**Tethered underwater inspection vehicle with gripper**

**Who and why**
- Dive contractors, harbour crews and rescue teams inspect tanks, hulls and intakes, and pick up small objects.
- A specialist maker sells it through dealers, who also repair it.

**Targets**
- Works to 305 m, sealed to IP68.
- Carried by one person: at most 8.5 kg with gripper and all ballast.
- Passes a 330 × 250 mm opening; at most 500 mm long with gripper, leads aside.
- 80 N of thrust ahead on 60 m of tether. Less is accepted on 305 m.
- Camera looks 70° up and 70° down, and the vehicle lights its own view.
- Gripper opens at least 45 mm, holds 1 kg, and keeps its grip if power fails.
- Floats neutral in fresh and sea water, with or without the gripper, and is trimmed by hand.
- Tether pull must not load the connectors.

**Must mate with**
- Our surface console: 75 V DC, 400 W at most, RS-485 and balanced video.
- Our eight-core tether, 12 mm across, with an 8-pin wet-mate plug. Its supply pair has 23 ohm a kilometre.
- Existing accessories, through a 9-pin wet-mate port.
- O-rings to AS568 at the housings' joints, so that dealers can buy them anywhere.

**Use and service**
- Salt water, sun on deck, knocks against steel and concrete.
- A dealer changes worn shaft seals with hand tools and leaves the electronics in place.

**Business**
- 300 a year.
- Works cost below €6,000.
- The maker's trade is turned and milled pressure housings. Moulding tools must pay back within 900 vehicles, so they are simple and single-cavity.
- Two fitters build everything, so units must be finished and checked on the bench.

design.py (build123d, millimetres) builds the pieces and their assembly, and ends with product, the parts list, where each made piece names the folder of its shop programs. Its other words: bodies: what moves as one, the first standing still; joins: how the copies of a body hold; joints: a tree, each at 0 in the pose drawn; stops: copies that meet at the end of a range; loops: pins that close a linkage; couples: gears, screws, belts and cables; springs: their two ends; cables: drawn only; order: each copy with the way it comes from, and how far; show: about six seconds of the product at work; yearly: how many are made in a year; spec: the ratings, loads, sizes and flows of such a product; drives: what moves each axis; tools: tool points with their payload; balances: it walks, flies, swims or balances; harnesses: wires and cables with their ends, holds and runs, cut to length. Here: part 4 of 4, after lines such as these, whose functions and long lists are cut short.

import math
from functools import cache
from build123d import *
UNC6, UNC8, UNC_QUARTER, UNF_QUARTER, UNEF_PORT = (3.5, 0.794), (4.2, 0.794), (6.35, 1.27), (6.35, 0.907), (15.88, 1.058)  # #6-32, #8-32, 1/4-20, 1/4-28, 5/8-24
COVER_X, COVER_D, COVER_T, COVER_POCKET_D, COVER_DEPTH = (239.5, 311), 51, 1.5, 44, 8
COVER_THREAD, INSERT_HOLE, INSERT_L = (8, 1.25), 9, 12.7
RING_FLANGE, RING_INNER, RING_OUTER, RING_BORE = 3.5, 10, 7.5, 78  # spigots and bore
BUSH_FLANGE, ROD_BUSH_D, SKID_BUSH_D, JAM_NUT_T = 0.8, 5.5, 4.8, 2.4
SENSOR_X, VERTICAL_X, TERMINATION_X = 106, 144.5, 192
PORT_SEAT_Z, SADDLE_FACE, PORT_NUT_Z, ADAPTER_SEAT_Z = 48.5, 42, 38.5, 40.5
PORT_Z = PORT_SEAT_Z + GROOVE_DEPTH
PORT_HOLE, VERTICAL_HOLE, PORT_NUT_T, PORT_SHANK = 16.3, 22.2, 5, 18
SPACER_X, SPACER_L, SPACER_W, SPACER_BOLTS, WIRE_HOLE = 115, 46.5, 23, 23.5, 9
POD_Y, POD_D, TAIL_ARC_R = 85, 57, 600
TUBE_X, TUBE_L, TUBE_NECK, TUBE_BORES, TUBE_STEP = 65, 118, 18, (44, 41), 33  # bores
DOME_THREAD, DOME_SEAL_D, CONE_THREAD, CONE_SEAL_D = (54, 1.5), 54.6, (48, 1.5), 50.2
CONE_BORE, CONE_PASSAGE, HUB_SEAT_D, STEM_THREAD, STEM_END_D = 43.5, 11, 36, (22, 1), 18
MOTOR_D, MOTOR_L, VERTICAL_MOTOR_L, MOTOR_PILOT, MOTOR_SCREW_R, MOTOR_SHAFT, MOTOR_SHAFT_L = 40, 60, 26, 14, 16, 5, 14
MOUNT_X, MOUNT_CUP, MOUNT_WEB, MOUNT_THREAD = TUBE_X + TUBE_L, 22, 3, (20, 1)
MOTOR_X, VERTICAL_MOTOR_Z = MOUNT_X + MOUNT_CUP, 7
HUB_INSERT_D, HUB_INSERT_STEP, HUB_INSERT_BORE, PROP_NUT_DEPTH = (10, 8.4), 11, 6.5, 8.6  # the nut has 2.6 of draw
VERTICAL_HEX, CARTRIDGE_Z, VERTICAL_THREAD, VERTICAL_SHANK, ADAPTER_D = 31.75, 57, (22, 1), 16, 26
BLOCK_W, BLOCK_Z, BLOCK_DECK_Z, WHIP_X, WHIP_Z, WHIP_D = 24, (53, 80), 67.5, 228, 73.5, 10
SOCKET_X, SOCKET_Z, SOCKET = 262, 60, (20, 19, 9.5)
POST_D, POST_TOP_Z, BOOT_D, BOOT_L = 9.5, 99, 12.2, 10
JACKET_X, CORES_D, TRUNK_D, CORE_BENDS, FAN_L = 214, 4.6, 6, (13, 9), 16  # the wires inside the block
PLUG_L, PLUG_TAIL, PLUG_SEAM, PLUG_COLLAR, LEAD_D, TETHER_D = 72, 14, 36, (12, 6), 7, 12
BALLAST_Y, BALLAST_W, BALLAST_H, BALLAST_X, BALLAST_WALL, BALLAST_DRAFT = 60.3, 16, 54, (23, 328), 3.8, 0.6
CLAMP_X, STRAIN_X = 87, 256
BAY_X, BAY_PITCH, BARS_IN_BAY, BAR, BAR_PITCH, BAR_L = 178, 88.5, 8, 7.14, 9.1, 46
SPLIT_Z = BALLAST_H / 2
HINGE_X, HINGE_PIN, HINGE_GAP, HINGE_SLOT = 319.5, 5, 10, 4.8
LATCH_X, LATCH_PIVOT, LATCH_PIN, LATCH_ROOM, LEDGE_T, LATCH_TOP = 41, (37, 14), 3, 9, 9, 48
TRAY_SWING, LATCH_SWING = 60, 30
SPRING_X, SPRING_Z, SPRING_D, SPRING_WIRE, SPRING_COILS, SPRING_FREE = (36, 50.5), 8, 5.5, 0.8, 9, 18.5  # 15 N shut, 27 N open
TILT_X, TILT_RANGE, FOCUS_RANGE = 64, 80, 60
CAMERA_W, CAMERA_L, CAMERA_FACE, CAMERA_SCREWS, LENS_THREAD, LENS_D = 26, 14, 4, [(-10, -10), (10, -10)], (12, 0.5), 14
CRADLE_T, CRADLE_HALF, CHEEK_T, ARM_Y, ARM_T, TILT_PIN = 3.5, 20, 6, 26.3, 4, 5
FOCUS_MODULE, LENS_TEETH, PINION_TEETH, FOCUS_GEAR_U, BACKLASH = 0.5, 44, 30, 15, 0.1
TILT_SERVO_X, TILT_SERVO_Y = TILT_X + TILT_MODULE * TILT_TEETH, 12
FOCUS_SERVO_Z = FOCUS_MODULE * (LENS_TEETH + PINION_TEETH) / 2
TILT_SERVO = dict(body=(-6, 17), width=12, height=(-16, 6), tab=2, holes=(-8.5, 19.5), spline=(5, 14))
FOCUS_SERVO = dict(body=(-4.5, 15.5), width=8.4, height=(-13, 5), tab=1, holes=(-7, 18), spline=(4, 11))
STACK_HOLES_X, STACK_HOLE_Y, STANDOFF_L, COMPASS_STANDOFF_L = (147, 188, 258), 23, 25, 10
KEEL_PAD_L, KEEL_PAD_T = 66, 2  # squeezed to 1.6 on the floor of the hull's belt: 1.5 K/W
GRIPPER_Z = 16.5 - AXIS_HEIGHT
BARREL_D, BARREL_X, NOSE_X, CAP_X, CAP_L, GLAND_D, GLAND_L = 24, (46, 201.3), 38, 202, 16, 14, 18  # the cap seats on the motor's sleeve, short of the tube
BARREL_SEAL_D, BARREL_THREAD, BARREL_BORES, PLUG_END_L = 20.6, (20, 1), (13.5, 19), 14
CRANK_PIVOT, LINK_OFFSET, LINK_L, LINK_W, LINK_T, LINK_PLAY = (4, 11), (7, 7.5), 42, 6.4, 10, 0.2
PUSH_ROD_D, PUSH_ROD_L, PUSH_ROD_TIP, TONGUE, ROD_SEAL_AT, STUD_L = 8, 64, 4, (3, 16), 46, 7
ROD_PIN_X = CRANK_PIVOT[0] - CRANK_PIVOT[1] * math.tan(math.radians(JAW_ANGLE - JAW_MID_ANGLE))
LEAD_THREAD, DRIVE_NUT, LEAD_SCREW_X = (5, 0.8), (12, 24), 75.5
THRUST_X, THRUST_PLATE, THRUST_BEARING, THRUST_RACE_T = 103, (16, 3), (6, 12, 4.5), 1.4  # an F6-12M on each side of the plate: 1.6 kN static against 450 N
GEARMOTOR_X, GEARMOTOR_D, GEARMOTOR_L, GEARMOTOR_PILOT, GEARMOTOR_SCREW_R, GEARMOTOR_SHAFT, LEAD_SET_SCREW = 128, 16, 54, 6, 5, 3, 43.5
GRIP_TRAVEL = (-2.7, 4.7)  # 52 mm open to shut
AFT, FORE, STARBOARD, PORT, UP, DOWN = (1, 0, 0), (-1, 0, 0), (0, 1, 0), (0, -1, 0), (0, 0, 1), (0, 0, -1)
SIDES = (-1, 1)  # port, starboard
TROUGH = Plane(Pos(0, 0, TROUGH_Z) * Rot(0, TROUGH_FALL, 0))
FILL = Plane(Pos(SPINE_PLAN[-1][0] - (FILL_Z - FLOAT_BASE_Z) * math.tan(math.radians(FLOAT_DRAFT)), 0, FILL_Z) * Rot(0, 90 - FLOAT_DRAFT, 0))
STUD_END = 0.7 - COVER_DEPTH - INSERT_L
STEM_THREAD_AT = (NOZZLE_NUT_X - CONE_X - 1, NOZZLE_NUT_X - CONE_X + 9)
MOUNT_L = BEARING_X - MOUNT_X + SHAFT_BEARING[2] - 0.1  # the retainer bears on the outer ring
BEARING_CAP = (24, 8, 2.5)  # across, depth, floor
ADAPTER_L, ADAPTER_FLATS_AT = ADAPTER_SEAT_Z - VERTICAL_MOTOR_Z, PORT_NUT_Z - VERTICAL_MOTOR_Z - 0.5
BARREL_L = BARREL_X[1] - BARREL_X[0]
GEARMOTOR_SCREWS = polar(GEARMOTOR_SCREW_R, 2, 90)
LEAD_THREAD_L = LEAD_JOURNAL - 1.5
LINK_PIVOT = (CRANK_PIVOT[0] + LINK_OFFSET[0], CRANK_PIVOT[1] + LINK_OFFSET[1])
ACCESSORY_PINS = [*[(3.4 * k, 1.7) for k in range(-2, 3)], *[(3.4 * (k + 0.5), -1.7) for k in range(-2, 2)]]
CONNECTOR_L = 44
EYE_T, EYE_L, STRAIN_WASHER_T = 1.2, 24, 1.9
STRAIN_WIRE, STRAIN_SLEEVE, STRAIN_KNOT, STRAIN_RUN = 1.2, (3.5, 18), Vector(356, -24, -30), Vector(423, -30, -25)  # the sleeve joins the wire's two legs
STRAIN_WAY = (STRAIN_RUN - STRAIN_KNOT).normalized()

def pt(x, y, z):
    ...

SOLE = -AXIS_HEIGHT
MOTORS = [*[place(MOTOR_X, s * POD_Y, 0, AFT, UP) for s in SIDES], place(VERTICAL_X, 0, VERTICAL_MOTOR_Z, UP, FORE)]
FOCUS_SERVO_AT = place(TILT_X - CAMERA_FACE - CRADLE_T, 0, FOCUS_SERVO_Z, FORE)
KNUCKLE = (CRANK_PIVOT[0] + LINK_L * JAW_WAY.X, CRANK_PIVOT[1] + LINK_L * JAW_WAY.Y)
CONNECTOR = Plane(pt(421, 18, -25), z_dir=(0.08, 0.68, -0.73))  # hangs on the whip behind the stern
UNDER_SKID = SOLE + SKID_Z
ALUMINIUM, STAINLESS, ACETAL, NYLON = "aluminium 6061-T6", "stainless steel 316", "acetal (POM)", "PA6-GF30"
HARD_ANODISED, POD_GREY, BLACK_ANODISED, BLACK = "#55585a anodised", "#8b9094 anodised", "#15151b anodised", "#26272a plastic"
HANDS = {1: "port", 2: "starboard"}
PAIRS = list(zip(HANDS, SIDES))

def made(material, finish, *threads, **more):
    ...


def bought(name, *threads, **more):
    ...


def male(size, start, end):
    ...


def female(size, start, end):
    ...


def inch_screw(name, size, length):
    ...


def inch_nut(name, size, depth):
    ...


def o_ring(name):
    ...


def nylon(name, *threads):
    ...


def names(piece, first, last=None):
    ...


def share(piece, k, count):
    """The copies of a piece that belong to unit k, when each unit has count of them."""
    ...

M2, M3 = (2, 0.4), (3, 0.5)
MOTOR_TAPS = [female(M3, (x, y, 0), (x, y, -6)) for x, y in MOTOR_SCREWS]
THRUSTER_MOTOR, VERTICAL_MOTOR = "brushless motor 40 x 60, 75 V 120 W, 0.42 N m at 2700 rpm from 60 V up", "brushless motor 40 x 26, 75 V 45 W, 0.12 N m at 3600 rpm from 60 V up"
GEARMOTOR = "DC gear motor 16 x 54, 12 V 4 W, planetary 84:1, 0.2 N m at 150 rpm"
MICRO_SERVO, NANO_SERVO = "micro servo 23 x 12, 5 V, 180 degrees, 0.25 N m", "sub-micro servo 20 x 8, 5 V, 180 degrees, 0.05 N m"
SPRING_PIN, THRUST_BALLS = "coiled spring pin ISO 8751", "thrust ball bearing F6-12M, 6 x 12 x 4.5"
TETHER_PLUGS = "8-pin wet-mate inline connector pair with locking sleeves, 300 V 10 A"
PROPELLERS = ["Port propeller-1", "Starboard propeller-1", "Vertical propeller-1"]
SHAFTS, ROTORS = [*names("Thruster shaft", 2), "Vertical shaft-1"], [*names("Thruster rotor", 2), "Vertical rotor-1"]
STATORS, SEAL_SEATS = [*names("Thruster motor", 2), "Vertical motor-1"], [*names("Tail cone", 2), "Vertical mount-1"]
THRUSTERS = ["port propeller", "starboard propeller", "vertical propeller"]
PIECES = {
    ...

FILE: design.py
    "Hull rod": made(STAINLESS, "stainless steel"),
    "Port saddle": made(ALUMINIUM, "aluminium"),
    "Port spacer": made(ACETAL, BLACK),
    "Termination stem": made(STAINLESS, "stainless steel"),
    "Termination block": made("rubber CR", "black rubber"),
    "Side tube": made(ALUMINIUM, POD_GREY, male(DOME_THREAD, 0, 7), male(CONE_THREAD, TUBE_L - 8, TUBE_L)),
    "Side spacer": made(ALUMINIUM, HARD_ANODISED),
    "Side saddle": made(ALUMINIUM, "aluminium"),
    "Light mount": made(ALUMINIUM, "aluminium"),
    "LED board": made("FR4", "white"),
    "Reflector": made(ALUMINIUM, "aluminium"),
    "Light dome": made("acrylic", "clear", female(DOME_THREAD, TUBE_X, TUBE_X + 8)),
    "Motor shield": made("mild steel S235", "zinc steel"),
    "Vertical adapter": made(ALUMINIUM, "aluminium", female(VERTICAL_THREAD, ADAPTER_L - 8, ADAPTER_L)),
    "Vertical spacer": made(ALUMINIUM, BLACK_ANODISED),
    "Vertical mount": made(ALUMINIUM, BLACK_ANODISED, male(VERTICAL_THREAD, -VERTICAL_SHANK, -6)),
    "Motor mount": made(ALUMINIUM, "aluminium", male(MOUNT_THREAD, MOUNT_L - 9, MOUNT_L)),
    "Coupling": made("aluminium 7075-T6", "aluminium"),
    "Thruster shaft": made(STAINLESS, "stainless steel"),
    "Vertical shaft": made(STAINLESS, "stainless steel"),
    "Bearing retainer": made(ALUMINIUM, "aluminium", female(MOUNT_THREAD, -BEARING_CAP[1], -2.5)),
    "Tail cone": made(ALUMINIUM, POD_GREY, female(CONE_THREAD, 9, 17), male(STEM_THREAD, *STEM_THREAD_AT)),
    "Nozzle": made(NYLON, "#38393c plastic"),
    "Nozzle nut": made(ACETAL, BLACK, female(STEM_THREAD, 0, 9.5)),
    "Cartridge body": made("acrylic", "clear blue"),
    "Cartridge core": made("brass C360", "brass"),
    "Collet": made(STAINLESS, "stainless steel"),
    "Port propeller": made(NYLON, BLACK),
    "Starboard propeller": made(NYLON, BLACK),
    "Vertical propeller": made(NYLON, BLACK),
    "Splitter": made("PETG", "clear"),
    "Camera base": made("PA12", BLACK),
    "Camera cradle": made("PA12", BLACK),
    "Lens gear": made(ACETAL, "#d8b020 plastic"),
    "Focus pinion": made(ACETAL, "#d8b020 plastic"),
    "Tilt gear": made(ACETAL, "white plastic"),
    "Interface board": made("FR4", "green"),
    "Heat sink": made(ALUMINIUM, "aluminium"),
    "Power board": made("FR4", "green"),
    "Processor board": made("FR4", "green"),
    "Compass board": made("FR4", "green"),
    "Skid plate": made(ACETAL, BLACK),
    "Thruster support": made(ACETAL, BLACK),
    "Pod top": made("ASA", "#303235 plastic"),
    "Pod tray": made("ASA", "#303235 plastic"),
    "Pod latch": made("ASA", "#303235 plastic"),
    "Ballast bar": made(STAINLESS, "stainless steel"),  # the full set; with the gripper about 4 stay in, aft, for fresh water, 14 for the sea
    "Clamp base": made(ACETAL, "#303235 plastic"),
    "Clamp cap": made(ACETAL, "#303235 plastic"),
    "Gripper tube": made(ALUMINIUM, BLACK_ANODISED, female(BARREL_THREAD, 7, 14.5), female(BARREL_THREAD, BARREL_L - 14.5, BARREL_L - 7)),
    "Gripper nose": made(ALUMINIUM, BLACK_ANODISED, male(BARREL_THREAD, 8, PLUG_END_L)),
    "Gripper cap": made(ALUMINIUM, "#33343a anodised", male(BARREL_THREAD, 8, PLUG_END_L)),
    "Motor sleeve": made(ALUMINIUM, "aluminium"),
    "Lead screw": made("stainless steel 303", "stainless steel", male(LEAD_THREAD, 0, LEAD_THREAD_L)),
    "Drive nut": made("phosphor bronze", "bronze", female(LEAD_THREAD, 0, DRIVE_NUT[1])),
    "Push rod": made(STAINLESS, "stainless steel", male(LEAD_THREAD, PUSH_ROD_L + 1.5, PUSH_ROD_L + STUD_L)),
    "Gripper head": made(ALUMINIUM, BLACK_ANODISED),
    "Jaw crank": made(ALUMINIUM, BLACK_ANODISED),
    "Jaw link": made(ALUMINIUM, BLACK_ANODISED),
    "Finger": made(ALUMINIUM, "#3a3f42 anodised"),
    "Float shell": made("HDPE", "#f6c812 plastic"),
    "Float core": made("foam", "#e8dfb8 foam"),  # rigid subsea polyurethane foam of 320 kg/m3, which bears 9 MPa, three times the sea
    "Float cover": made(ACETAL, "#38393c plastic", male(COVER_THREAD, STUD_END, 2 - COVER_DEPTH)),
    "Float plug": made("HDPE", BLACK),
    "Hub insert": made(STAINLESS, "stainless steel"),
    "Latch spring": made("stainless steel 304", "stainless steel"),
    "Side grommet": made("PA12", BLACK),
    "Lamp thermal pad": made("silicone", "grey rubber"),
    "Thrust plate": made("phosphor bronze", "bronze"),
}
for name, piece in PIECES.items():
    piece["folder"] = name.lower().replace(" ", "_")
PIECES |= {
    "Thruster motor": bought(THRUSTER_MOTOR, *MOTOR_TAPS, grams=190, finish="blackened steel"),
    "Thruster rotor": bought(THRUSTER_MOTOR, grams=95, finish="steel"),
    "Vertical motor": bought(VERTICAL_MOTOR, *MOTOR_TAPS, grams=105, finish="blackened steel"),
    "Vertical rotor": bought(VERTICAL_MOTOR, grams=32, finish="steel"),
    "Gearmotor": bought(GEARMOTOR, *[female(M2, (x, y, 0), (x, y, -4)) for x, y in GEARMOTOR_SCREWS], grams=51, finish="steel"),
    "Gearmotor output": bought(GEARMOTOR, grams=1.3, finish="steel"),
    "Tilt servo": bought(MICRO_SERVO, grams=12, finish="black plastic"),
    "Tilt servo output": bought(MICRO_SERVO, female(M3, TILT_SERVO["spline"][1], TILT_SERVO["spline"][1] - 7), grams=2, finish="brass"),
    "Focus servo": bought(NANO_SERVO, grams=4.5, finish="blue plastic"),
    "Focus servo output": bought(NANO_SERVO, female(M2, FOCUS_SERVO["spline"][1], FOCUS_SERVO["spline"][1] - 7), grams=0.3, finish="white plastic"),
    "Camera": bought("colour camera module 26 x 26, 12 V 1 W, composite video, M12 lens mount", female(LENS_THREAD, 0, 9), *[female(M2, (x, y, 0), (x, y, -6)) for x, y in CAMERA_SCREWS], grams=18, finish="black plastic"),
    "Lens": bought("wide-angle lens 2.9 mm, M12 x 0.5, knurled barrel", male(LENS_THREAD, 3, 10), grams=6, finish="black plastic"),
    "Pressure sensor": bought("pressure sensor 0 to 40 bar, 5 V, 5/8-24 bulkhead, with leads", male(UNEF_PORT, -5, -PORT_SHANK), grams=35, material="titanium grade 2", finish="stainless steel"),
    "Accessory socket": bought("9-pin low-profile wet-mate socket insert", grams=8, finish="black plastic"),
    "Accessory plug": bought("9-pin low-profile wet-mate stacking plug, moulded on its lead", grams=32, finish="black plastic"),
    "Stem potting": bought("epoxy potting resin, for 180 C", material="resin", finish="black plastic"),
    "Whip connector": bought(TETHER_PLUGS, grams=48, finish="#4a4a4e plastic"),
    "Tether connector": bought(TETHER_PLUGS, grams=42, finish="#4a4a4e plastic"),
    "Shaft bearing inner": bought("BEARING 624"),
    "Shaft bearing outer": bought("BEARING 624"),
    "Thrust bearing inner": bought(THRUST_BALLS, grams=1.3, finish="steel"),  # shaft washer, balls and cage
    "Thrust bearing outer": bought(THRUST_BALLS, grams=0.8, finish="steel"),  # housing washer
    "Rod buffer": bought("polyurethane buffer washer 12 x 4, 90 Shore A, stretch fit on an 8 mm rod", material="TPU", finish="black rubber"),
    "Shaft clip": bought("DIN6799 3.2"),
    "Shaft seal": bought("X-ring 4 x 2 NBR 80", material="rubber NBR", finish="black rubber"),
    "Cartridge oil": bought("white mineral oil ISO VG 32, 0.6 ml", grams=0.5, material="oil", finish="clear"),
    "Lead potting": bought("polyurethane potting resin", material="resin", finish="black plastic"),
    "Cover insert": bought("knurled heat-set insert M8 x 12.7, brass", female(COVER_THREAD, 0, -INSERT_L), material="brass C360", finish="brass"),
    "Hull O-ring": o_ring("AS568-153"),
    "Dome O-ring": o_ring("AS568-152"),
    "Port O-ring": o_ring("AS568-114"),
    "Vertical O-ring": o_ring("AS568-118"),
    "Spacer O-ring": o_ring("AS568-122"),
    "Lamp O-ring": o_ring("AS568-032"),
    "Collar O-ring": o_ring("AS568-135"),
    "Cone O-ring": o_ring("AS568-133"),
    "Cartridge O-ring": o_ring("AS568-014"),
    "Gripper O-ring": o_ring("AS568-017"),
    "Rod O-ring": o_ring("AS568-009"),
    "Rod bush": nylon("nylon shoulder washer #8"),
    "Skid bush": nylon("nylon shoulder washer #6"),
    "Cartridge washer": nylon("nylon washer #6, 0.06 inch thick"),
    "Float washer": nylon("nylon washer 1/4 inch"),
    "Float screw": nylon("nylon spade-head thumb screw 1/4-20 x 1/2", male(UNC_QUARTER, 0, -12.7)),
    "Reflector washer": bought("NYLON M2.5"),
    "Jam nut": inch_nut("jam nut #8-32", UNC8, JAM_NUT_T),
    "Rod nut": inch_nut("acorn nut #8-32", UNC8, 6),
    "Propeller nut": inch_nut("self-locking acorn nut 1/4-28 with nylon insert", UNF_QUARTER, PROP_NUT_DEPTH),
    "Port nut": bought("bulkhead nut 5/8-24, brass", female(UNEF_PORT, 0, PORT_NUT_T), material="brass C360", finish="brass"),
    "Bearing nut": bought("ISO4032 M5"),
    "Bearing washer": bought("ISO7089 M5"),
    "Skid screw": inch_screw("#6-32 x 3/4", UNC6, 19.05),
    "Pod screw": inch_screw("#6-32 x 1-1/4", UNC6, 31.75),
    "Clamp base screw": inch_screw("#6-32 x 3/8", UNC6, 9.5),
    "Strain screw": inch_screw("#8-32 x 3/8", UNC8, 9.5),
    "Strain washer": bought("washer #8, 0.075 inch thick, stainless 316", material=STAINLESS, finish="stainless steel"),
    "Strain sleeve": bought("swage sleeve for 1.2 mm wire rope, stainless 316, blackened", material=STAINLESS, finish="blackened steel"),
    "Strain eye": bought("swaged wire rope eye, stainless 316", material=STAINLESS, finish="stainless steel"),
    "Standoff": bought("hexagon spacer M3 x 25, male-female, brass", male(M3, 0, -6), female(M3, STANDOFF_L, STANDOFF_L - 7), material="brass C360", finish="nickel"),
    "Compass standoff": nylon("hexagon spacer M3 x 10, male-female, nylon", male(M3, 0, -6), female(M3, COMPASS_STANDOFF_L, COMPASS_STANDOFF_L - 7)),
    "Thermal pad": bought("thermal gap pad 1 mm, 3 W/mK, insulating, self-adhesive", material="silicone", finish="grey rubber"),
    "Keel thermal pad": bought("soft thermal gap pad 2 mm, 3 W/mK, self-adhesive, with a slip film on its outer face", material="silicone", finish="grey rubber"),
    "Desiccant": bought("silica gel sachet, self-adhesive", grams=4, finish="white plastic"),
    "Foot": bought("snap-in glide foot, 10 mm, split stem", material="PA6", finish="#4f7fe0 plastic"),
    **{name: bought(size, material=STAINLESS, finish="stainless steel") for name, size in {
        "Side bolt": "ISO4017 M4x25", "Side washer": "large washer ISO 7093 M4", "Reflector screw": "ISO7045 M2.5x12", "Motor screw": "ISO4762 M3x8",
        "Coupling screw": "ISO4026 M3x4", "Base screw": "ISO4762 M3x8", "Sink screw": "ISO4762 M3x10", "Board screw": "ISO7045 M3x6", "Compass screw": "ISO7045 M3x8",
        "Camera screw": "ISO7045 M2x8", "Horn screw": "ISO7045 M3x6", "Pinion screw": "ISO7045 M2x5", "Pinion washer": "ISO7089 M2", "Gear screw": "TAPPING 2.2x9.5", "Servo screw": "TAPPING 2.2x6.5",
        "Interface screw": "TAPPING 2.2x6.5", "Clamp screw": "ISO7045 M3x16", "Head screw": "ISO7380 M3x6", "Tilt pin": "ISO2338 5x16",
        "Focus pin": f"{SPRING_PIN} 1.5 x 8", "Hinge pin": f"{SPRING_PIN} 5 x 16", "Latch pin": "centre-grooved pin ISO 8743 3 x 16",
        "Gearmotor screw": "ISO7045 M2x5", "Rod pin": "ISO2338 3x10", "Head pin": "ISO2338 3x20", "Finger pin": "ISO2338 3x18"}.items()},
}

BODIES = {
    "hull": [],
    **{name: [ROTORS[k - 1], SHAFTS[k - 1], PROPELLERS[k - 1], f"Coupling-{k}", *share("Coupling screw", k, 2), f"Collet-{k}", f"Hub insert-{k}", f"Propeller nut-{k}",
              f"Shaft bearing inner-{k}", f"Shaft clip-{k}", f"Shaft bearing inner-{k + 3}" if k in HANDS else "Shaft clip-4"] for k, name in enumerate(THRUSTERS, 1)},
    "camera": ["Camera cradle-1", "Camera-1", "Focus servo-1", "Tilt gear-1", *names("Tilt pin", 2), *names("Camera screw", 2), *names("Gear screw", 2), *names("Servo screw", 2)],
    "tilt servo": ["Tilt servo output-1", "Tilt gear-2", "Horn screw-1"],
    "lens": ["Lens-1", "Lens gear-1", "Focus pin-1"],
    "focus servo": ["Focus servo output-1", "Focus pinion-1", "Pinion washer-1", "Pinion screw-1"],
    "lead screw": ["Lead screw-1", "Gearmotor output-1", "Coupling screw-7", *names("Thrust bearing inner", 2), "Bearing washer-1", "Bearing nut-1"],
    "push rod": ["Push rod-1", "Drive nut-1", "Rod O-ring-1", "Rod buffer-1", "Rod pin-1"],
}
JOINTS = [
    *[{"name": name, "type": "hinge", "on": "hull", "moves": name, "at": list(at.position), "axis": list(at.z_axis.direction)} for name, at in zip(THRUSTERS, MOTORS)],
    {"name": "tilt", "type": "hinge", "on": "hull", "moves": "camera", "at": pt(TILT_X, 0, 0), "axis": STARBOARD, "range": [-TILT_RANGE, TILT_RANGE]},
    {"name": "tilt servo", "type": "hinge", "on": "hull", "moves": "tilt servo", "at": pt(TILT_SERVO_X, TILT_SERVO_Y, 0), "axis": STARBOARD},
    {"name": "focus", "type": "screw", "on": "camera", "moves": "lens", "at": pt(TILT_X - FOCUS_GEAR_U, 0, 0), "axis": FORE, "pitch": LENS_THREAD[1], "range": [-FOCUS_RANGE, FOCUS_RANGE]},
    {"name": "focus servo", "type": "hinge", "on": "camera", "moves": "focus servo", "at": list(FOCUS_SERVO_AT.position), "axis": FORE},
    {"name": "grip", "type": "slide", "on": "hull", "moves": "push rod", "at": pt(BARREL_X[0], 0, GRIPPER_Z), "axis": AFT, "range": GRIP_TRAVEL},
    {"name": "lead screw", "type": "hinge", "on": "hull", "moves": "lead screw", "at": pt(THRUST_X, 0, GRIPPER_Z), "axis": AFT},
]
LOOPS, STOPS = [], [{"joint": "focus", "at": s * FOCUS_RANGE, "between": ["Focus pin-1", "Camera cradle-1"]} for s in SIDES]
for k, s in PAIRS:
    crank, link, finger, tray, latch = (f"{HANDS[k]} {part}" for part in ("crank", "link", "finger", "tray", "latch"))
    BODIES |= {crank: [f"Jaw crank-{k}"], link: [f"Jaw link-{k}"], finger: [f"Finger-{k}", *share("Finger pin", k, 3)],
               tray: [f"Pod tray-{k}", f"Hinge pin-{k}", f"Latch pin-{k}", f"Latch spring-{k}", *share("Foot", k, 2), *share("Ballast bar", k, 3 * BARS_IN_BAY)], latch: [f"Pod latch-{k}"]}
    JOINTS += [
        {"name": crank, "type": "hinge", "on": "hull", "moves": crank, "at": pt(CRANK_PIVOT[0], s * CRANK_PIVOT[1], GRIPPER_Z), "axis": (0, 0, -s)},
        {"name": link, "type": "hinge", "on": "hull", "moves": link, "at": pt(LINK_PIVOT[0], s * LINK_PIVOT[1], GRIPPER_Z), "axis": (0, 0, -s)},
        {"name": finger, "type": "hinge", "on": crank, "moves": finger, "at": pt(KNUCKLE[0], s * KNUCKLE[1], GRIPPER_Z), "axis": (0, 0, s)},
        {"name": tray, "type": "hinge", "on": "hull", "moves": tray, "at": pt(HINGE_X, s * BALLAST_Y, SOLE + SPLIT_Z), "axis": PORT, "range": [0, TRAY_SWING], "after": {latch: LATCH_SWING}, "lifted": True, "holds_by": [f"Pod latch-{k}", f"Pod top-{k}"]},
        {"name": latch, "type": "hinge", "on": tray, "moves": latch, "at": pt(LATCH_PIVOT[0], s * BALLAST_Y, SOLE + LATCH_PIVOT[1]), "axis": PORT, "range": [0, LATCH_SWING]},
    ]
    LOOPS += [
        {"between": [link, finger], "at": pt(KNUCKLE[0] + LINK_OFFSET[0], s * (KNUCKLE[1] + LINK_OFFSET[1]), GRIPPER_Z), "axis": UP},
        {"between": [crank, "push rod"], "type": "slot", "at": pt(ROD_PIN_X, 0, GRIPPER_Z), "axis": UP, "along": list(Vector(ROD_PIN_X - CRANK_PIVOT[0], -s * CRANK_PIVOT[1]).normalized())},
    ]
    STOPS += [{"joint": tray, "at": TRAY_SWING, "between": [f"Pod tray-{k}", f"Pod top-{k}"]}, {"joint": latch, "at": LATCH_SWING, "between": [f"Pod latch-{k}", f"Pod tray-{k}"]}]

JOINS = [
    ["Termination block-1", "Termination stem-1", "overmould"], ["Termination block-1", "Accessory socket-1", "overmould"], ["Stem potting-1", "Termination stem-1", "glue"], ["Accessory plug-1", "Accessory socket-1", "press"],
    ["Lead potting-1", "Gripper cap-1", "glue"], ["Motor shield-1", "Vertical motor-1", "glue"], ["Desiccant-1", "Heat sink-1", "glue"], ["Thermal pad-1", "Heat sink-1", "glue"],
    ["Keel thermal pad-1", "Heat sink-1", "glue"], *[[f"Lamp thermal pad-{k}", f"{part}-{k}", "glue"] for k in HANDS for part in ("Light mount", "LED board")], ["Rod buffer-1", "Push rod-1", "press"],
    ["Lens gear-1", "Lens-1", "press"], ["Focus pin-1", "Lens gear-1", "press"], ["Focus pinion-1", "Focus servo output-1", "press"], ["Tilt gear-2", "Tilt servo output-1", "press"],
    *[[pin, "Camera cradle-1", "press"] for pin in names("Tilt pin", 2)],
    ["Rod pin-1", "Push rod-1", "press"], *[[pin, "Gripper head-1", "press"] for pin in names("Head pin", 4)], ["Clamp cap-1", "Gripper tube-1", "clamp"],
    ["Float plug-1", "Float shell-1", "weld"], *[[foot, f"Pod tray-{k}", "snap"] for k in HANDS for foot in share("Foot", k, 2)],
    *[[insert, "Float shell-1", "press"] for insert in names("Cover insert", 2)],  # their knurls are melted in
    *[[pin, f"Finger-{k}", "press"] for k in HANDS for pin in share("Finger pin", k, 3)],
    *[[part, f"Pod tray-{k}", "press"] for k in HANDS for part in (f"Hinge pin-{k}", f"Latch pin-{k}")],
    # Thread locker
    *[[f"Rod nut-{k}", f"Hull rod-{k}", "glue"] for k in HANDS], *[[bolt, f"Side tube-{k}", "glue"] for k in HANDS for bolt in share("Side bolt", k, 2)],
    *[[screw, f"Coupling-{k}", "glue"] for k in (1, 2, 3) for screw in share("Coupling screw", k, 2)], *[[screw, STATORS[k - 1], "glue"] for k in (1, 2, 3) for screw in share("Motor screw", k, 4)],
    *[[f"Bearing retainer-{k}", f"Motor mount-{k}", "glue"] for k in HANDS], *[[screw, "Gripper head-1", "glue"] for screw in names("Head screw", 2)],
    ["Coupling screw-7", "Lead screw-1", "glue"], ["Bearing nut-1", "Lead screw-1", "glue"], ["Drive nut-1", "Push rod-1", "glue"], *[[screw, "Gearmotor-1", "glue"] for screw in names("Gearmotor screw", 2)],
    ["Vertical mount-1", "Vertical adapter-1", "glue"], ["Port nut-1", "Pressure sensor-1", "glue"], ["Port nut-2", "Termination stem-1", "glue"],
]
for k in (1, 2, 3):
    JOINS += [
        [f"Cartridge core-{k}", f"Cartridge body-{k}", "glue"], [f"Cartridge washer-{k}", f"Cartridge core-{k}", "press"],
        [f"Cartridge O-ring-{k}", SEAL_SEATS[k - 1], "press"],  # pushed in by hand; the water seats it and the collet keeps it in
        [f"Collet-{k}", SHAFTS[k - 1], "clamp"],  # the nut shuts the slit by drawing the cone into the hub's insert
        [PROPELLERS[k - 1], f"Hub insert-{k}", "overmould"], [f"Shaft bearing outer-{k + 3 * (k in HANDS)}", SEAL_SEATS[k - 1], "press"],
    ]


def put(what, way=None, travel=30, **more):
    return {"put": [what] if isinstance(what, str) else what, **({"from": way, "travel": travel} if way else {}), **more}


def unit(name, steps, way=None, travel=30, **more):
    """A group that is built on the bench, and the step that fits it."""
    return [{"group": name, "steps": steps}, put(f"@{name}", way, travel, **more)]


def shaft_bearing(k):
    return [f"Shaft bearing outer-{k}", f"Shaft bearing inner-{k}"]


ORDER = [put("Main tube-1")]
for k, s in PAIRS:
    out, inward = (0, s, 0), (0, -s, 0)
    ORDER += [
        *unit(f"{HANDS[k]} spacer", [put(f"Side spacer-{k}"), put(f"Spacer O-ring-{2 * k - 1}", inward), put(f"Spacer O-ring-{2 * k}", out)], out),
        put(f"Side tube-{k}", out), *unit(f"{HANDS[k]} saddle", [put(f"Side saddle-{k}"), put(f"Side grommet-{k}", inward)], path=[[0, -30 * s, 0], [-90, 0, 0]]),
        put(share("Side washer", k, 2), path=[[0, -20 * s, 0], [-90, 0, 0]]), put(share("Side bolt", k, 2), path=[[0, -32 * s, 0], [-90, 0, 0]]),
    ]
ORDER += [
    put("Port saddle-1", path=[[0, 0, -10], [-210, 0, 0]]), put([*names("Port spacer", 2), "Vertical spacer-1"], UP), put([*names("Port O-ring", 2), "Vertical O-ring-1"], UP),
    *unit("termination", [put("Termination stem-1"), put("Stem potting-1", in_place="poured"), put("Termination block-1", UP, 55), put("Accessory socket-1", AFT)], UP, 40),  # the block is moulded over stem and wired socket at once
    put("Pressure sensor-1", UP), put("Port nut-1", path=[[0, 0, -20], [-60, 0, 0]]), put("Port nut-2", path=[[0, 0, -20], [110, 0, 0]]),
    *unit("vertical drive", [put([STATORS[2], ROTORS[2]]), put("Motor shield-1", DOWN), put("Coupling-3", UP), put("Coupling screw-5", FORE), put("Vertical adapter-1", UP, 45), put(share("Motor screw", 3, 4), UP, 45)], path=[[0, 0, -12], [-110, 0, 0]]),
    *unit("vertical mount", [put("Vertical mount-1"), *unit("vertical shaft", [put("Vertical shaft-1"), put(shaft_bearing(3), DOWN), put(names("Shaft clip", 3, 4), AFT)], UP, 45)], UP, 40),
    put("Coupling screw-6", FORE, 80),
]
for k, s in PAIRS:
    ORDER += [
        *unit(f"{HANDS[k]} drive", [
            put([STATORS[k - 1], ROTORS[k - 1]]), put(f"Coupling-{k}", AFT), put(f"Coupling screw-{2 * k - 1}", UP), put(f"Motor mount-{k}", AFT, 70), put(share("Motor screw", k, 4), AFT, 50),
            put(shaft_bearing(k), AFT), put(SHAFTS[k - 1], AFT), put(f"Shaft clip-{k}", (0, s, 0)), put(f"Coupling screw-{2 * k}", UP), put(f"Bearing retainer-{k}", AFT, 125)], AFT, 60),
        put(f"Cone O-ring-{k}", AFT, 190), *unit(f"{HANDS[k]} cone", [put(f"Tail cone-{k}"), put(shaft_bearing(k + 3), AFT)], AFT, 195),
        *unit(f"{HANDS[k]} lamp", [put(f"Light mount-{k}"), put(f"Lamp O-ring-{k}", AFT, 55), put(f"Lamp thermal pad-{k}", FORE), put(f"LED board-{k}", FORE), put(share("Reflector washer", k, 2), FORE), put(f"Reflector-{k}", FORE), put(share("Reflector screw", k, 2), FORE)], FORE, 60),
        put(f"Collar O-ring-{k}", FORE, 40), put(f"Light dome-{k}", FORE, 45),
    ]
ORDER += [
    *unit("electronics", [
        put("Hull ring-2"), put("Hull O-ring-2", FORE), put("Dome O-ring-2", AFT), put("Heat sink-1", FORE), put(names("Sink screw", 2), FORE, 140), put(["Desiccant-1", "Keel thermal pad-1"], DOWN), put("Thermal pad-1", UP),
        put("Power board-1", path=[[0, 0, 5], [-60, 0, 0]]), put([*names("Board screw", 2), *names("Board screw", 5, 6), *names("Standoff", 4)], UP), put("Processor board-1", UP, 55),
        put([*names("Board screw", 3, 4), *names("Compass standoff", 2)], UP, 55), put("Compass board-1", path=[[0, 0, 3], [-40, 0, 0]]), put(names("Compass screw", 2), UP, 45)],
        path=[[RING_INNER + 1, 0, 0], [0, 0, 0.6], [30, 0, 0], [0, 0, KEEL_PAD_T], [200, 0, 0]]),  # the keel's pad is lifted over the tube's mouth, and slides only while the ring goes home
    *unit("camera unit", [
        put("Camera base-1"), put("Interface board-1", AFT, 45), put(names("Interface screw", 2), UP, 80),
        *unit("tilt drive", [put(["Tilt servo-1", "Tilt servo output-1"]), put("Tilt gear-2", STARBOARD), put("Horn screw-1", STARBOARD)], AFT, 50), put(names("Servo screw", 3, 4), PORT, 70),
        *unit("camera head", [
            put("Camera cradle-1"), put("Camera-1", AFT), put(names("Camera screw", 2), FORE), put(["Focus servo-1", "Focus servo output-1"], FORE), put(names("Servo screw", 2), FORE),
            put("Lens-1", FORE), put("Lens gear-1", FORE), put("Focus pin-1", FORE), put("Focus pinion-1", FORE), put("Pinion washer-1", FORE), put("Pinion screw-1", FORE),
            put("Tilt gear-1", STARBOARD), put(names("Gear screw", 2), STARBOARD)], FORE, 45),
        put("Tilt pin-1", PORT), put("Tilt pin-2", STARBOARD),
        put("Hull ring-1", FORE, 60), put(names("Base screw", 4), AFT, 50), put("Hull O-ring-1", AFT, 55), put("Dome O-ring-1", FORE, 40)], FORE, 130),
    put("Main dome-1", FORE, 80), put("Main dome-2", AFT, 80), put("Retaining ring-1", FORE, 80), put("Retaining ring-2", AFT, 80),
    put([*names("Rod bush", 2), *names("Skid bush", 2)], FORE, 80), put([*names("Rod bush", 3, 4), *names("Skid bush", 3, 4)], AFT, 80),
    put(names("Hull rod", 2), FORE, 310), put(names("Rod nut", 2), FORE, 70), put(names("Jam nut", 2), AFT, 70), put(names("Rod nut", 3, 4), AFT, 70),
    *unit("skid", [put("Skid plate-1"), put(names("Thruster support", 2), UP)], DOWN, 60), put(names("Skid screw", 2), FORE, 90), put(names("Skid screw", 3, 4), AFT, 90),
]
for k, s in PAIRS:
    out = (0, s, 0)
    ORDER += [
        *unit(f"{HANDS[k]} ballast pod", [
            put(f"Pod tray-{k}"), put(share("Foot", k, 2), DOWN), put(share("Ballast bar", k, 3 * BARS_IN_BAY)[::2], UP), put(share("Ballast bar", k, 3 * BARS_IN_BAY)[1::2], UP, 45),
            put(f"Pod top-{k}", UP), put(f"Hinge pin-{k}", out), put(f"Latch spring-{k}", FORE), put(f"Pod latch-{k}", FORE), put(f"Latch pin-{k}", out)], DOWN, 60),
        put(share("Pod screw", k, 2), out, 50),
    ]
ORDER += [put(names("Nozzle", 2), AFT, 110), put(names("Nozzle nut", 2), AFT, 100)]
for k, (way, back) in enumerate([(AFT, FORE), (AFT, FORE), (UP, DOWN)], 1):
    ORDER += [
        *unit(f"cartridge {k}", [put(f"Cartridge core-{k}"), put(f"Shaft seal-{2 * k - 1}", back), put(f"Shaft seal-{2 * k}", way), put(f"Cartridge washer-{k}", way), put(f"Cartridge body-{k}", back), put(f"Cartridge O-ring-{k}", back),
                                 put(f"Cartridge oil-{k}", in_place="poured")], way, 80),
        *([] if k in HANDS else [put("Splitter-1", UP, 80)]),
        put(f"Collet-{k}", way, 60), *unit(f"propeller {k}", [put(f"Hub insert-{k}"), put(PROPELLERS[k - 1], way)], way, 60), put(f"Propeller nut-{k}", way),
    ]

ORDER += [
    put("Strain eye-1", DOWN, 40), put("Strain washer-1", DOWN, 40), put("Strain screw-1", DOWN, 45), put("Strain sleeve-1", AFT, 40), put("Clamp base-1", DOWN, 40), put(names("Clamp base screw", 2), DOWN, 45),
    *unit("gripper", [
        put("Gripper tube-1"),
        *unit("screw drive", [put(["Gearmotor-1", "Gearmotor output-1"]), put("Motor sleeve-1", FORE, 90), put(names("Gearmotor screw", 2), FORE), put("Lead screw-1", FORE), put("Coupling screw-7", STARBOARD),
                              put(["Thrust bearing outer-2", "Thrust bearing inner-2"], FORE, 40), put("Thrust plate-1", FORE, 35), put(["Thrust bearing outer-1", "Thrust bearing inner-1"], FORE, 35),
                              put("Bearing washer-1", FORE), put("Bearing nut-1", FORE)], AFT, 135),
        *unit("gripper cap", [put("Gripper cap-1"), put("Gripper O-ring-2", FORE)], AFT), put("Lead potting-1", in_place="poured"),
        *unit("push rod", [put("Push rod-1"), put("Rod O-ring-1", AFT, 35), put("Rod buffer-1", AFT), put("Drive nut-1", AFT)], FORE, 50),
        *unit("gripper nose", [put("Gripper nose-1"), put("Gripper O-ring-1", AFT)], FORE, 70),
        put("Gripper head-1", FORE, 50), put("Head screw-1", PORT), put("Head screw-2", STARBOARD),
        put("Jaw crank-1", PORT), put("Jaw crank-2", STARBOARD), put("Jaw link-1", PORT), put("Jaw link-2", STARBOARD), put("Rod pin-1", UP), put(names("Head pin", 4), DOWN),
        put(names("Finger", 2), FORE), put(names("Finger pin", 6), DOWN)], DOWN, 40),
    put("Clamp cap-1", DOWN), put(names("Clamp screw", 2), DOWN), put("Accessory plug-1", AFT, 120), put(["Whip connector-1", "Tether connector-1"], AFT, 60),
    *unit("float", [put("Float shell-1"), put(names("Cover insert", 2), list(TROUGH.z_dir)), put("Float core-1", in_place="poured"), put("Float plug-1", list(FILL.z_dir)), put(names("Float cover", 2), list(TROUGH.z_dir))], UP, 110),
    put("Float washer-1", UP, 40), put("Float screw-1", UP, 50),
]


# Tether: the 40 or 76 m next to the vehicle are neutral in fresh water. A metre has 34 g of copper, 26 g of insulation, aramid and skin, and 53 g of
#   foamed jacket (0.62 g/cm3), and displaces 113 g. Deeper dives add sinking cable (2.5 mm2, 14 ohm a km) at the console's end, where its weight hangs on the boat.
# Rails: +75V from the console through the tether's two 1.5 mm2 cores (23 ohm a km of tether), the whip and a 6.3 A fuse; the bridges hold the draw to 5 A.
#   Full thrust and light take 370 W. On 40 m of tether 70 V and 352 W arrive, on 76 m 66 V and 331 W. On 305 m, 50 V and 251 W give two thirds
#   of the thrust with all three motors running, and a short draws 15 A, which clears the fuse. A 5 kW suppressor holds the rail under 95 V when the motors brake.
#   +12V 1 A (LM5164) for the 5 V converter 0.46, camera 0.08, gate drivers and 3.3 V 0.06: 0.6 A in all.
#   +12V_WET 1 A (a second LM5164) for what is outside the hull: gripper 0.33 and accessory 0.25.
#   +5V 1 A (AP63205) for servos 0.6, processor, line drivers and pressure sensor 0.25.
# Accessory port: the gripper's pair, 75 V behind a 1 A fuse, 12 V behind a 0.25 A resettable fuse, RS-485 and the tether's spare pair.
# Port, starboard and vertical motor: a sensorless bridge each on the power board, 2.5 A, 2.5 A and 1 A, by the pods' harnesses and their motor plugs, and by Vertical motor.
# Lamps: an HV9910B each, 0.7 A, by the pods' harnesses. Gripper: DRV8871, held at a stall to the gearmotor's rated 0.33 A and 0.2 N m, by Termination, the accessory port and Gripper lead.
# Tilt and focus servo: the processor's timers; camera: its video driver; by Camera cable, the interface board and their own leads.
# Pressure sensor: the processor's ADC, by its own lead. Compass: I2C, by Compass. There are no brakes, encoders or fans.
# The whip's cores and the port's wires run through block and stem to the boards. Supply and motor wires are twisted where they pass the compass.
# The Camera cable is plugged and tied to the board stack on the bench, and goes in and out with it; its loop lets the camera unit be plugged outside the hull.
#   To draw the stack, unplug the camera unit and free the power headers and the rear posts; the signal and sensor leads reach until their plugs are out of the tube.
# Stop: the vehicle has no battery, so the console's power switch cuts every drive.

LINK_NETS = ["+12V", "GND", "+5V", "GND", "SCL", "SDA", "GND", "LAMP", "OPEN", "SHUT"]
CAMERA_NETS = ["+12V", "GND", "+5V", "GND", "TILT", "FOCUS", "VIDEO", "GND"]
COMPASS_NETS = ["+3V3", "GND", "SCL", "SDA", "DRDY"]
TETHER_PINS = ["VIDEO-", "VIDEO+", "TETHER+", "AUX+", "GND", "AUX-", "RS485_A", "RS485_B"]
PORT_PINS = ["GRIP+", "GRIP-", "ACC_75V", "AUX+", "GND", "AUX-", "RS485_A", "RS485_B", "ACC_12V"]
SUPPLY_NETS, ACCESSORY_NETS, BUS_NETS = ["TETHER+", "GND"], ["GRIP+", "GRIP-", "ACC_12V", "GND", "ACC_75V"], ["RS485_A", "RS485_B", "AUX+", "AUX-"]
TETHER_NETS = ["VIDEO-", "VIDEO+", *BUS_NETS]
SIGNAL_COLOURS = ["white", "yellow", "green", "blue", "violet", "grey", "orange", "brown", "pink", "white"]
TETHER_AMPS, PHASE_AMPS, VERTICAL_AMPS, LAMP_AMPS, GRIP_AMPS, PORT_AMPS, SIGNAL_AMPS = 5, 2.5, 1, 0.7, 0.33, 1, 0.05


def colour(net, k):
    return "black" if net == "GND" else "red" if net[0] == "+" or net in ("TETHER+", "CAM_12V") else SIGNAL_COLOURS[k]


def wires(nets, start, end, size, amps, pins=None, first=1):
    """One wire a net. pins: the nets of the start's pins, if they are in another order; the end's pins count from first."""
    return [[net, f"{start}.{(pins.index(net) if pins else k) + 1}", f"{end}.{first + k}", f"{size} {colour(net, k)}", amps] for k, net in enumerate(nets)]


def header(board, ref, **more):
    return {"board": f"{board} board-1", "ref": ref, **more}


def lead(on, at, out, by="lead", **more):
    return {"on": on, "by": by, "at": at, "out": out, **more}


def tape(x, y, z):
    return {"by": "tape", "on": "Main tube-1", "at": pt(x, y, z), "along": AFT}


def at_post(side, outboard, z):
    return {"by": "tape", "on": f"Standoff-{3 + (side > 0)}", "at": pt(STACK_HOLES_X[2], side * (STACK_HOLE_Y + outboard), z), "along": AFT, "after": "@electronics"}


def jumper(name, after, start, end, via, nets, size, amps, cover=None, **holds):
    run = ["a", *via, "b"]
    return {"name": name, "after": after, "ends": {"a": start, "b": end}, "holds": holds, "runs": [{"via": run, "cover": cover} if cover else run], "wires": wires(nets, "a", "b", size, amps)}


def cable(kind, d, start, end, nets, amps, supply=""):
    """Pin to pin; supply is the size of the two cores that carry the vehicle's power."""
    cores = [[net, str(k + 1), str(k + 1), *([f"{colour(net, k)} {supply}", TETHER_AMPS] if net in SUPPLY_NETS else [colour(net, k), amps])] for k, net in enumerate(nets)]
    return {"kind": kind, "d": d, "from": start, "to": end, "cores": cores}


def wet_cable(name, after, start, end, via, kind, d, *cores, **holds):
    return {"name": name, "after": after, "ends": {"a": start, "b": end}, "holds": holds, "runs": [["a", *via, "b"]], "cables": [cable(kind, d, "a", "b", *cores)]}


def twisted(*via):
    return {"via": list(via), "cover": "twisted"}


def motor_plug(side, out, mate, **more):
    return {"by": "MR30", "at": pt(103, side * (POD_Y + 6), -9), "out": out, "row": STARBOARD, "mates": mate, **more}


def motor_lead(k, s):
    start = lead(STATORS[k - 1], pt(MOTOR_X - MOTOR_L, s * (POD_Y + 6), -6), FORE, row=STARBOARD)
    phases = [f"{('PORT', 'STBD')[s > 0]}_{p}" for p in "WVU"]
    return jumper(f"{HANDS[k].title()} motor", f"@{HANDS[k]} drive", start, motor_plug(s, AFT, f"{HANDS[k].title()} pod.motor"), [33], phases, "AWG22 PTFE", PHASE_AMPS)


def pod_harness(k, s):
    name = ("PORT", "STBD")[s > 0]
    def crossing(z):
        return [pt(SPACER_X, s * y, z) for y in (66, 54, 40)] + [pt(SPACER_X + 9, s * 34, z - 6)]
    return {
        "name": f"{HANDS[k].title()} pod", "after": f"Side bolt-{2 * k}",
        "ends": {"motor": motor_plug(s, FORE, f"{HANDS[k].title()} motor.b", fitted_in_place=True), "lamp": {"board": f"LED board-{k}", "ref": "J1", "fitted_in_place": True},
                 "bridge": header("Power", f"J{2 + 2 * k}", after="@electronics", fitted_in_place=True, keyed="reaches only the header on its own side"),
                 "driver": header("Power", f"J{6 + k}", after="@electronics", fitted_in_place=True, keyed="reaches only the header on its own side")},
        "holds": {"wall": tape(150, s * 42.2, -12), "post": at_post(s, 4.9, -10)},
        # Both leads lie in a loop, so that motor and lamp are plugged outside the tube.
        "runs": [["motor", 160, pt(78, s * POD_Y, -11), pt(88, s * (POD_Y - 11), -9), pt(110, s * (POD_Y - 9), -3), *crossing(-1.3), "wall"],
                 ["lamp", 190, pt(100, s * (POD_Y + 10), 7), pt(134, s * (POD_Y + 10), 8), pt(135, s * (POD_Y - 6), 8), pt(118, s * (POD_Y - 6), 3), *crossing(1.7), "wall"],
                 twisted("wall", 115, "post"), twisted("post", 50, pt(275, s * 21, 4), "bridge"), twisted("post", 55, pt(284, s * 24, 3), "driver")],
        "wires": wires([f"{name}_{p}" for p in "WVU"], "motor", "bridge", "AWG22 PTFE", PHASE_AMPS) + wires(["LAMP+>+75V", f"LAMP->{name}_LAMP"], "lamp", "driver", "AWG20 PTFE", LAMP_AMPS),  # the lamp's wires are sized for the fuse
    }


TETHER_KIND, WHIP_KIND = "8x0.14 twisted pair neutrally buoyant foamed PUR cable", "8x0.14 twisted pair neoprene cable"
SOCKET_BACK = SOCKET_X - SOCKET[0]
WHIP_WAY = [(262, -3, 75), (287, -19, 70), (288, -55, 52), (283, -100, 39), (295, -131, 33), (310, -160, 42), (321, -179, 73), (316, -169, 101), (298, -139, 111), (286, -100, 97),
            (303, -64, 73), (335, -38, 63), (379, -25, 59), (408, -30, 35)]
CAMERA_LOOP = [(180, -31, -16), (155, -33, -5), (141, -34, 8), (154, -31, 21), (167, -28, 9), (154, -26, -3), (134, -25, 1), (121, -17, 0)]
LEAD_WAY = [(269, 10, -78), (309, 22, -78), (357, 41, -76), (395, 53, -65), (440, 76, -36), (460, 60, -3), (445, 42, 25), (405, 19, 51)]


def connector_end(s):
    plug, socket = ("Whip connector-1", "Tether connector-1")[::-s]
    return lead(socket, list(CONNECTOR.origin + CONNECTOR.z_dir * s * CONNECTOR_L), list(CONNECTOR.z_dir * s), "M23 8", drawn=plug, amps=10)


HARNESSES = [
    *[harness(k, s) for k, s in PAIRS for harness in (pod_harness, motor_lead)],
    jumper("Vertical motor", "@electronics", lead(STATORS[2], pt(VERTICAL_X + 14.1, 14.1, -16), (0.707, 0.707, 0), row=UP), header("Power", "J5", keyed="reaches only the middle header"),
           [105, pt(188, 15, -12), "post", 50, pt(274, 8, 5)], [f"VERT_{p}" for p in "WVU"], "AWG24 PTFE", VERTICAL_AMPS, "twisted", post=at_post(1, -4.3, -4)),
    {
        "name": "Termination", "after": "Port nut-2",
        "ends": {"whip": connector_end(-1), "jacket": {"by": "strip", "at": pt(JACKET_X, 0, WHIP_Z), "along": FORE},
                 "port": lead("Accessory socket-1", pt(SOCKET_BACK, 0, SOCKET_Z), FORE, "solder", after="Accessory socket-1", pins={str(k): pt(SOCKET_BACK, y, SOCKET_Z + z) for k, (y, z) in enumerate(ACCESSORY_PINS, 1)}),
                 "supply": header("Power", "J1", after="@electronics", fitted_in_place=True), "accessory": header("Power", "J2", after="@electronics", fitted_in_place=True), "signals": header("Processor", "J2", fitted_in_place=True)},
        "holds": {"boot": {"by": "Termination block-1", "at": pt(WHIP_X + BOOT_L / 2, 0, WHIP_Z), "along": FORE}, "stem": {"by": "Stem potting-1", "at": pt(TERMINATION_X, 0, PORT_NUT_Z), "along": DOWN},
                  "fork": {"at": pt(212, 0, 19), "along": AFT}, "wall": tape(250, -38, 23)},
        "runs": [["whip", 600, *[pt(*p) for p in WHIP_WAY[::-1]], "boot", 19, "jacket"], ["jacket", 50, pt(196, 0, 70), "stem"], ["port", 66, pt(201, 0, SOCKET_Z), pt(194.5, 0, 57.5), "stem"], ["stem", 31, "fork"],
                 twisted("fork", 95, pt(224, 24, 22), pt(234, 18, 34), "signals"), twisted("fork", 60, "wall"), twisted("wall", 85, pt(285, -24, 14), "supply"), twisted("wall", 80, pt(280, -20, 10), "accessory")],
        "cables": [cable(WHIP_KIND, WHIP_D, "whip", "jacket", TETHER_PINS, SIGNAL_AMPS, "0.85 mm2")],
        "wires": [*wires(SUPPLY_NETS, "jacket", "supply", "AWG18 PTFE", TETHER_AMPS, TETHER_PINS), *wires(TETHER_NETS, "jacket", "signals", "AWG26 PTFE", SIGNAL_AMPS, TETHER_PINS),
                  *wires(ACCESSORY_NETS, "port", "accessory", "AWG26 PTFE", PORT_AMPS, PORT_PINS), *wires(BUS_NETS, "port", "signals", "AWG26 PTFE", SIGNAL_AMPS, PORT_PINS, len(TETHER_NETS) + 1)],
    },
    jumper("Link", "Processor board-1", header("Power", "J3"), header("Processor", "J1"), [55, pt(175, 0, 12), pt(181, 0, 19)], LINK_NETS, "AWG28 PTFE", 0.4),
    jumper("Compass", "Compass board-1", header("Processor", "J5"), header("Compass", "J1"), [35, pt(252, 10, 29)], COMPASS_NETS, "AWG28 PTFE", 0.02),
    jumper("Pressure sensor", "Port nut-1", lead("Pressure sensor-1", pt(SENSOR_X, 0, PORT_Z - PORT_SHANK), DOWN, row=AFT), header("Processor", "J4"),
           [65, pt(116, -14, 27), "wall", 150, pt(205, -16, 35), pt(226, 2, 40), pt(244, 9, 37), pt(250, -8, 33)], ["+5V", "GND", "DEPTH"], "AWG28 PTFE", 0.01, "twisted", wall=tape(150, -29.5, 31.3)),
    jumper("Camera cable", "Processor board-1", header("Processor", "J3"), header("Interface", "J1"), [48, pt(197, -25, 17), pt(190, -31, 4), "post", 185, *[pt(*p) for p in CAMERA_LOOP]], CAMERA_NETS, "AWG28 PTFE", 0.4, "braid",
           post={"tie": "Standoff-1", "at": pt(STACK_HOLES_X[1], -STACK_HOLE_Y - 4.6, -9), "along": DOWN}),
    jumper("Camera", "Tilt pin-2", lead("Camera-1", pt(TILT_X - CAMERA_FACE + CAMERA_L, -6, 0), AFT, row=STARBOARD), header("Interface", "J2"), [65, pt(86, -10, 4)], ["CAM_12V", "GND", "VIDEO", "GND"], "AWG30 silicone", 0.1),
    jumper("Focus servo", "Tilt pin-2", lead("Focus servo-1", pt(TILT_X - CAMERA_FACE - CRADLE_T - FOCUS_SERVO["height"][0], -13, FOCUS_SERVO_Z), AFT, row=STARBOARD), header("Interface", "J3"),
           [70, pt(92, -19, 16)], ["FOCUS_PWM", "+5V", "GND"], "AWG30 silicone", 0.2),
    jumper("Tilt servo", "Tilt pin-2", lead("Tilt servo-1", pt(TILT_SERVO_X + TILT_SERVO["width"] / 2, 0, -2), AFT, row=UP), header("Interface", "J4"), [40, pt(113, -10, 0)], ["TILT_PWM", "+5V", "GND"], "AWG28 silicone", 0.4),
    wet_cable("Tether", "Tether connector-1", connector_end(1), {"by": "open", "at": pt(478, 140, -88), "out": (-0.55, -0.83, 0)}, [120, pt(445, 88, -83)], TETHER_KIND, TETHER_D, TETHER_PINS, SIGNAL_AMPS, "1.5 mm2"),
    wet_cable("Gripper lead", "Accessory plug-1", lead("Gearmotor-1", pt(GEARMOTOR_X + GEARMOTOR_L, 0, GRIPPER_Z), AFT, "solder", row=STARBOARD, after="Gearmotor-1"),
              {"on": "Accessory socket-1", "drawn": "Accessory plug-1", "by": "push-pull 9", "at": pt(SOCKET_X + PLUG_L + PLUG_TAIL, 0, SOCKET_Z), "out": AFT},
              [44, "potting", 450, *[pt(*p) for p in LEAD_WAY]], "2x0.5 PUR cable", LEAD_D - 0.2, PORT_PINS[:2], GRIP_AMPS,
              potting={"by": "Lead potting-1", "at": pt(CAP_X + CAP_L + GLAND_L / 2, 0, GRIPPER_Z), "along": AFT}),
]

# The strain wire takes the tether's pull to the skid; its upper leg is looped round the termination block, and is drawn ending beside it
ROPES = [{"d": STRAIN_WIRE, "finish": "blackened steel", "through": [["hull", pt(*p)] for p in way]} for way in (
    [(STRAIN_X + EYE_L, 0, UNDER_SKID - 2), (318, -17, -50), *[STRAIN_KNOT + STRAIN_WAY * STRAIN_SLEEVE[1] * k / 2 for k in range(3)], STRAIN_RUN, (571, -28, -20)],
    [(SOCKET_X, -13, 55), (292, -16, 56), (322, -20, 24), STRAIN_KNOT],
)]

product = {
    "name": "Tethered inspection ROV with gripper",
    "yearly": 300,
    "pieces": PIECES,
    "bodies": BODIES,
    "joins": JOINS,
    "joints": JOINTS,
    "loops": LOOPS,
    "stops": STOPS,
    "springs": [{"copy": f"Latch spring-{k}", "from": [f"{HANDS[k]} tray", pt(SPRING_X[1], s * BALLAST_Y, SOLE + SPRING_Z)], "to": [f"{HANDS[k]} latch", pt(SPRING_X[0], s * BALLAST_Y, SOLE + SPRING_Z)]} for k, s in PAIRS],
    "couples": [
        {"follows": "tilt servo", "drive": "tilt", "ratio": -1, "between": ["Tilt gear-2", "Tilt gear-1"]},
        {"follows": "focus servo", "drive": "focus", "ratio": -LENS_TEETH / PINION_TEETH, "between": ["Focus pinion-1", "Lens gear-1"]},
        {"follows": "lead screw", "drive": "grip", "ratio": -360 / LEAD_THREAD[1], "between": ["Lead screw-1", "Drive nut-1"]},
    ],
    "drives": [
        *[{"joint": THRUSTERS[k], "by": [STATORS[k], ROTORS[k]], "rated": 0.42, "peak": 0.6, "speed": 16200} for k in (0, 1)],
        {"joint": THRUSTERS[2], "by": [STATORS[2], ROTORS[2]], "rated": 0.12, "peak": 0.2, "speed": 21600},
        {"joint": "tilt", "by": ["Tilt servo-1", "Tilt servo output-1"], "rated": 0.1, "peak": 0.23, "speed": 120},
        {"joint": "focus", "by": ["Focus servo-1", "Focus servo output-1"], "rated": 0.03, "peak": 0.06, "speed": 200},
        {"joint": "grip", "by": ["Gearmotor-1", "Gearmotor output-1"], "rated": 350, "peak": 450, "speed": 2},  # the peak is the rotor's run-on into a stall, which the screw then holds
    ],
    "tools": [{"on": "Gripper head-1", "at": pt(KNUCKLE[0] - 15, 0, GRIPPER_Z), "payload_kg": 1}],
    "balances": True,
    "harnesses": HARNESSES,
    "cables": ROPES,
    "order": ORDER,
    "show": [
        {"light": True, "seconds": 0.4},
        {"move": {"port propeller": 720, "starboard propeller": -720, "vertical propeller": 720, "tilt": 45, "grip": GRIP_TRAVEL[0]}, "seconds": 1.8},
        {"move": {"port propeller": 1080, "starboard propeller": -1080, "vertical propeller": 1080, "tilt": -50, "focus": FOCUS_RANGE}, "seconds": 1.3},
        {"move": {"grip": GRIP_TRAVEL[1]}, "seconds": 1.5},
        {"move": {"port propeller": 360, "starboard propeller": -360, "vertical propeller": 0, "tilt": 0, "focus": 0}, "seconds": 1.5},
    ],
    "spec": {"grams": 6600, "size": [None, 289, 222.8], "volts": 75, "watts": 375, "ip": 68},
}
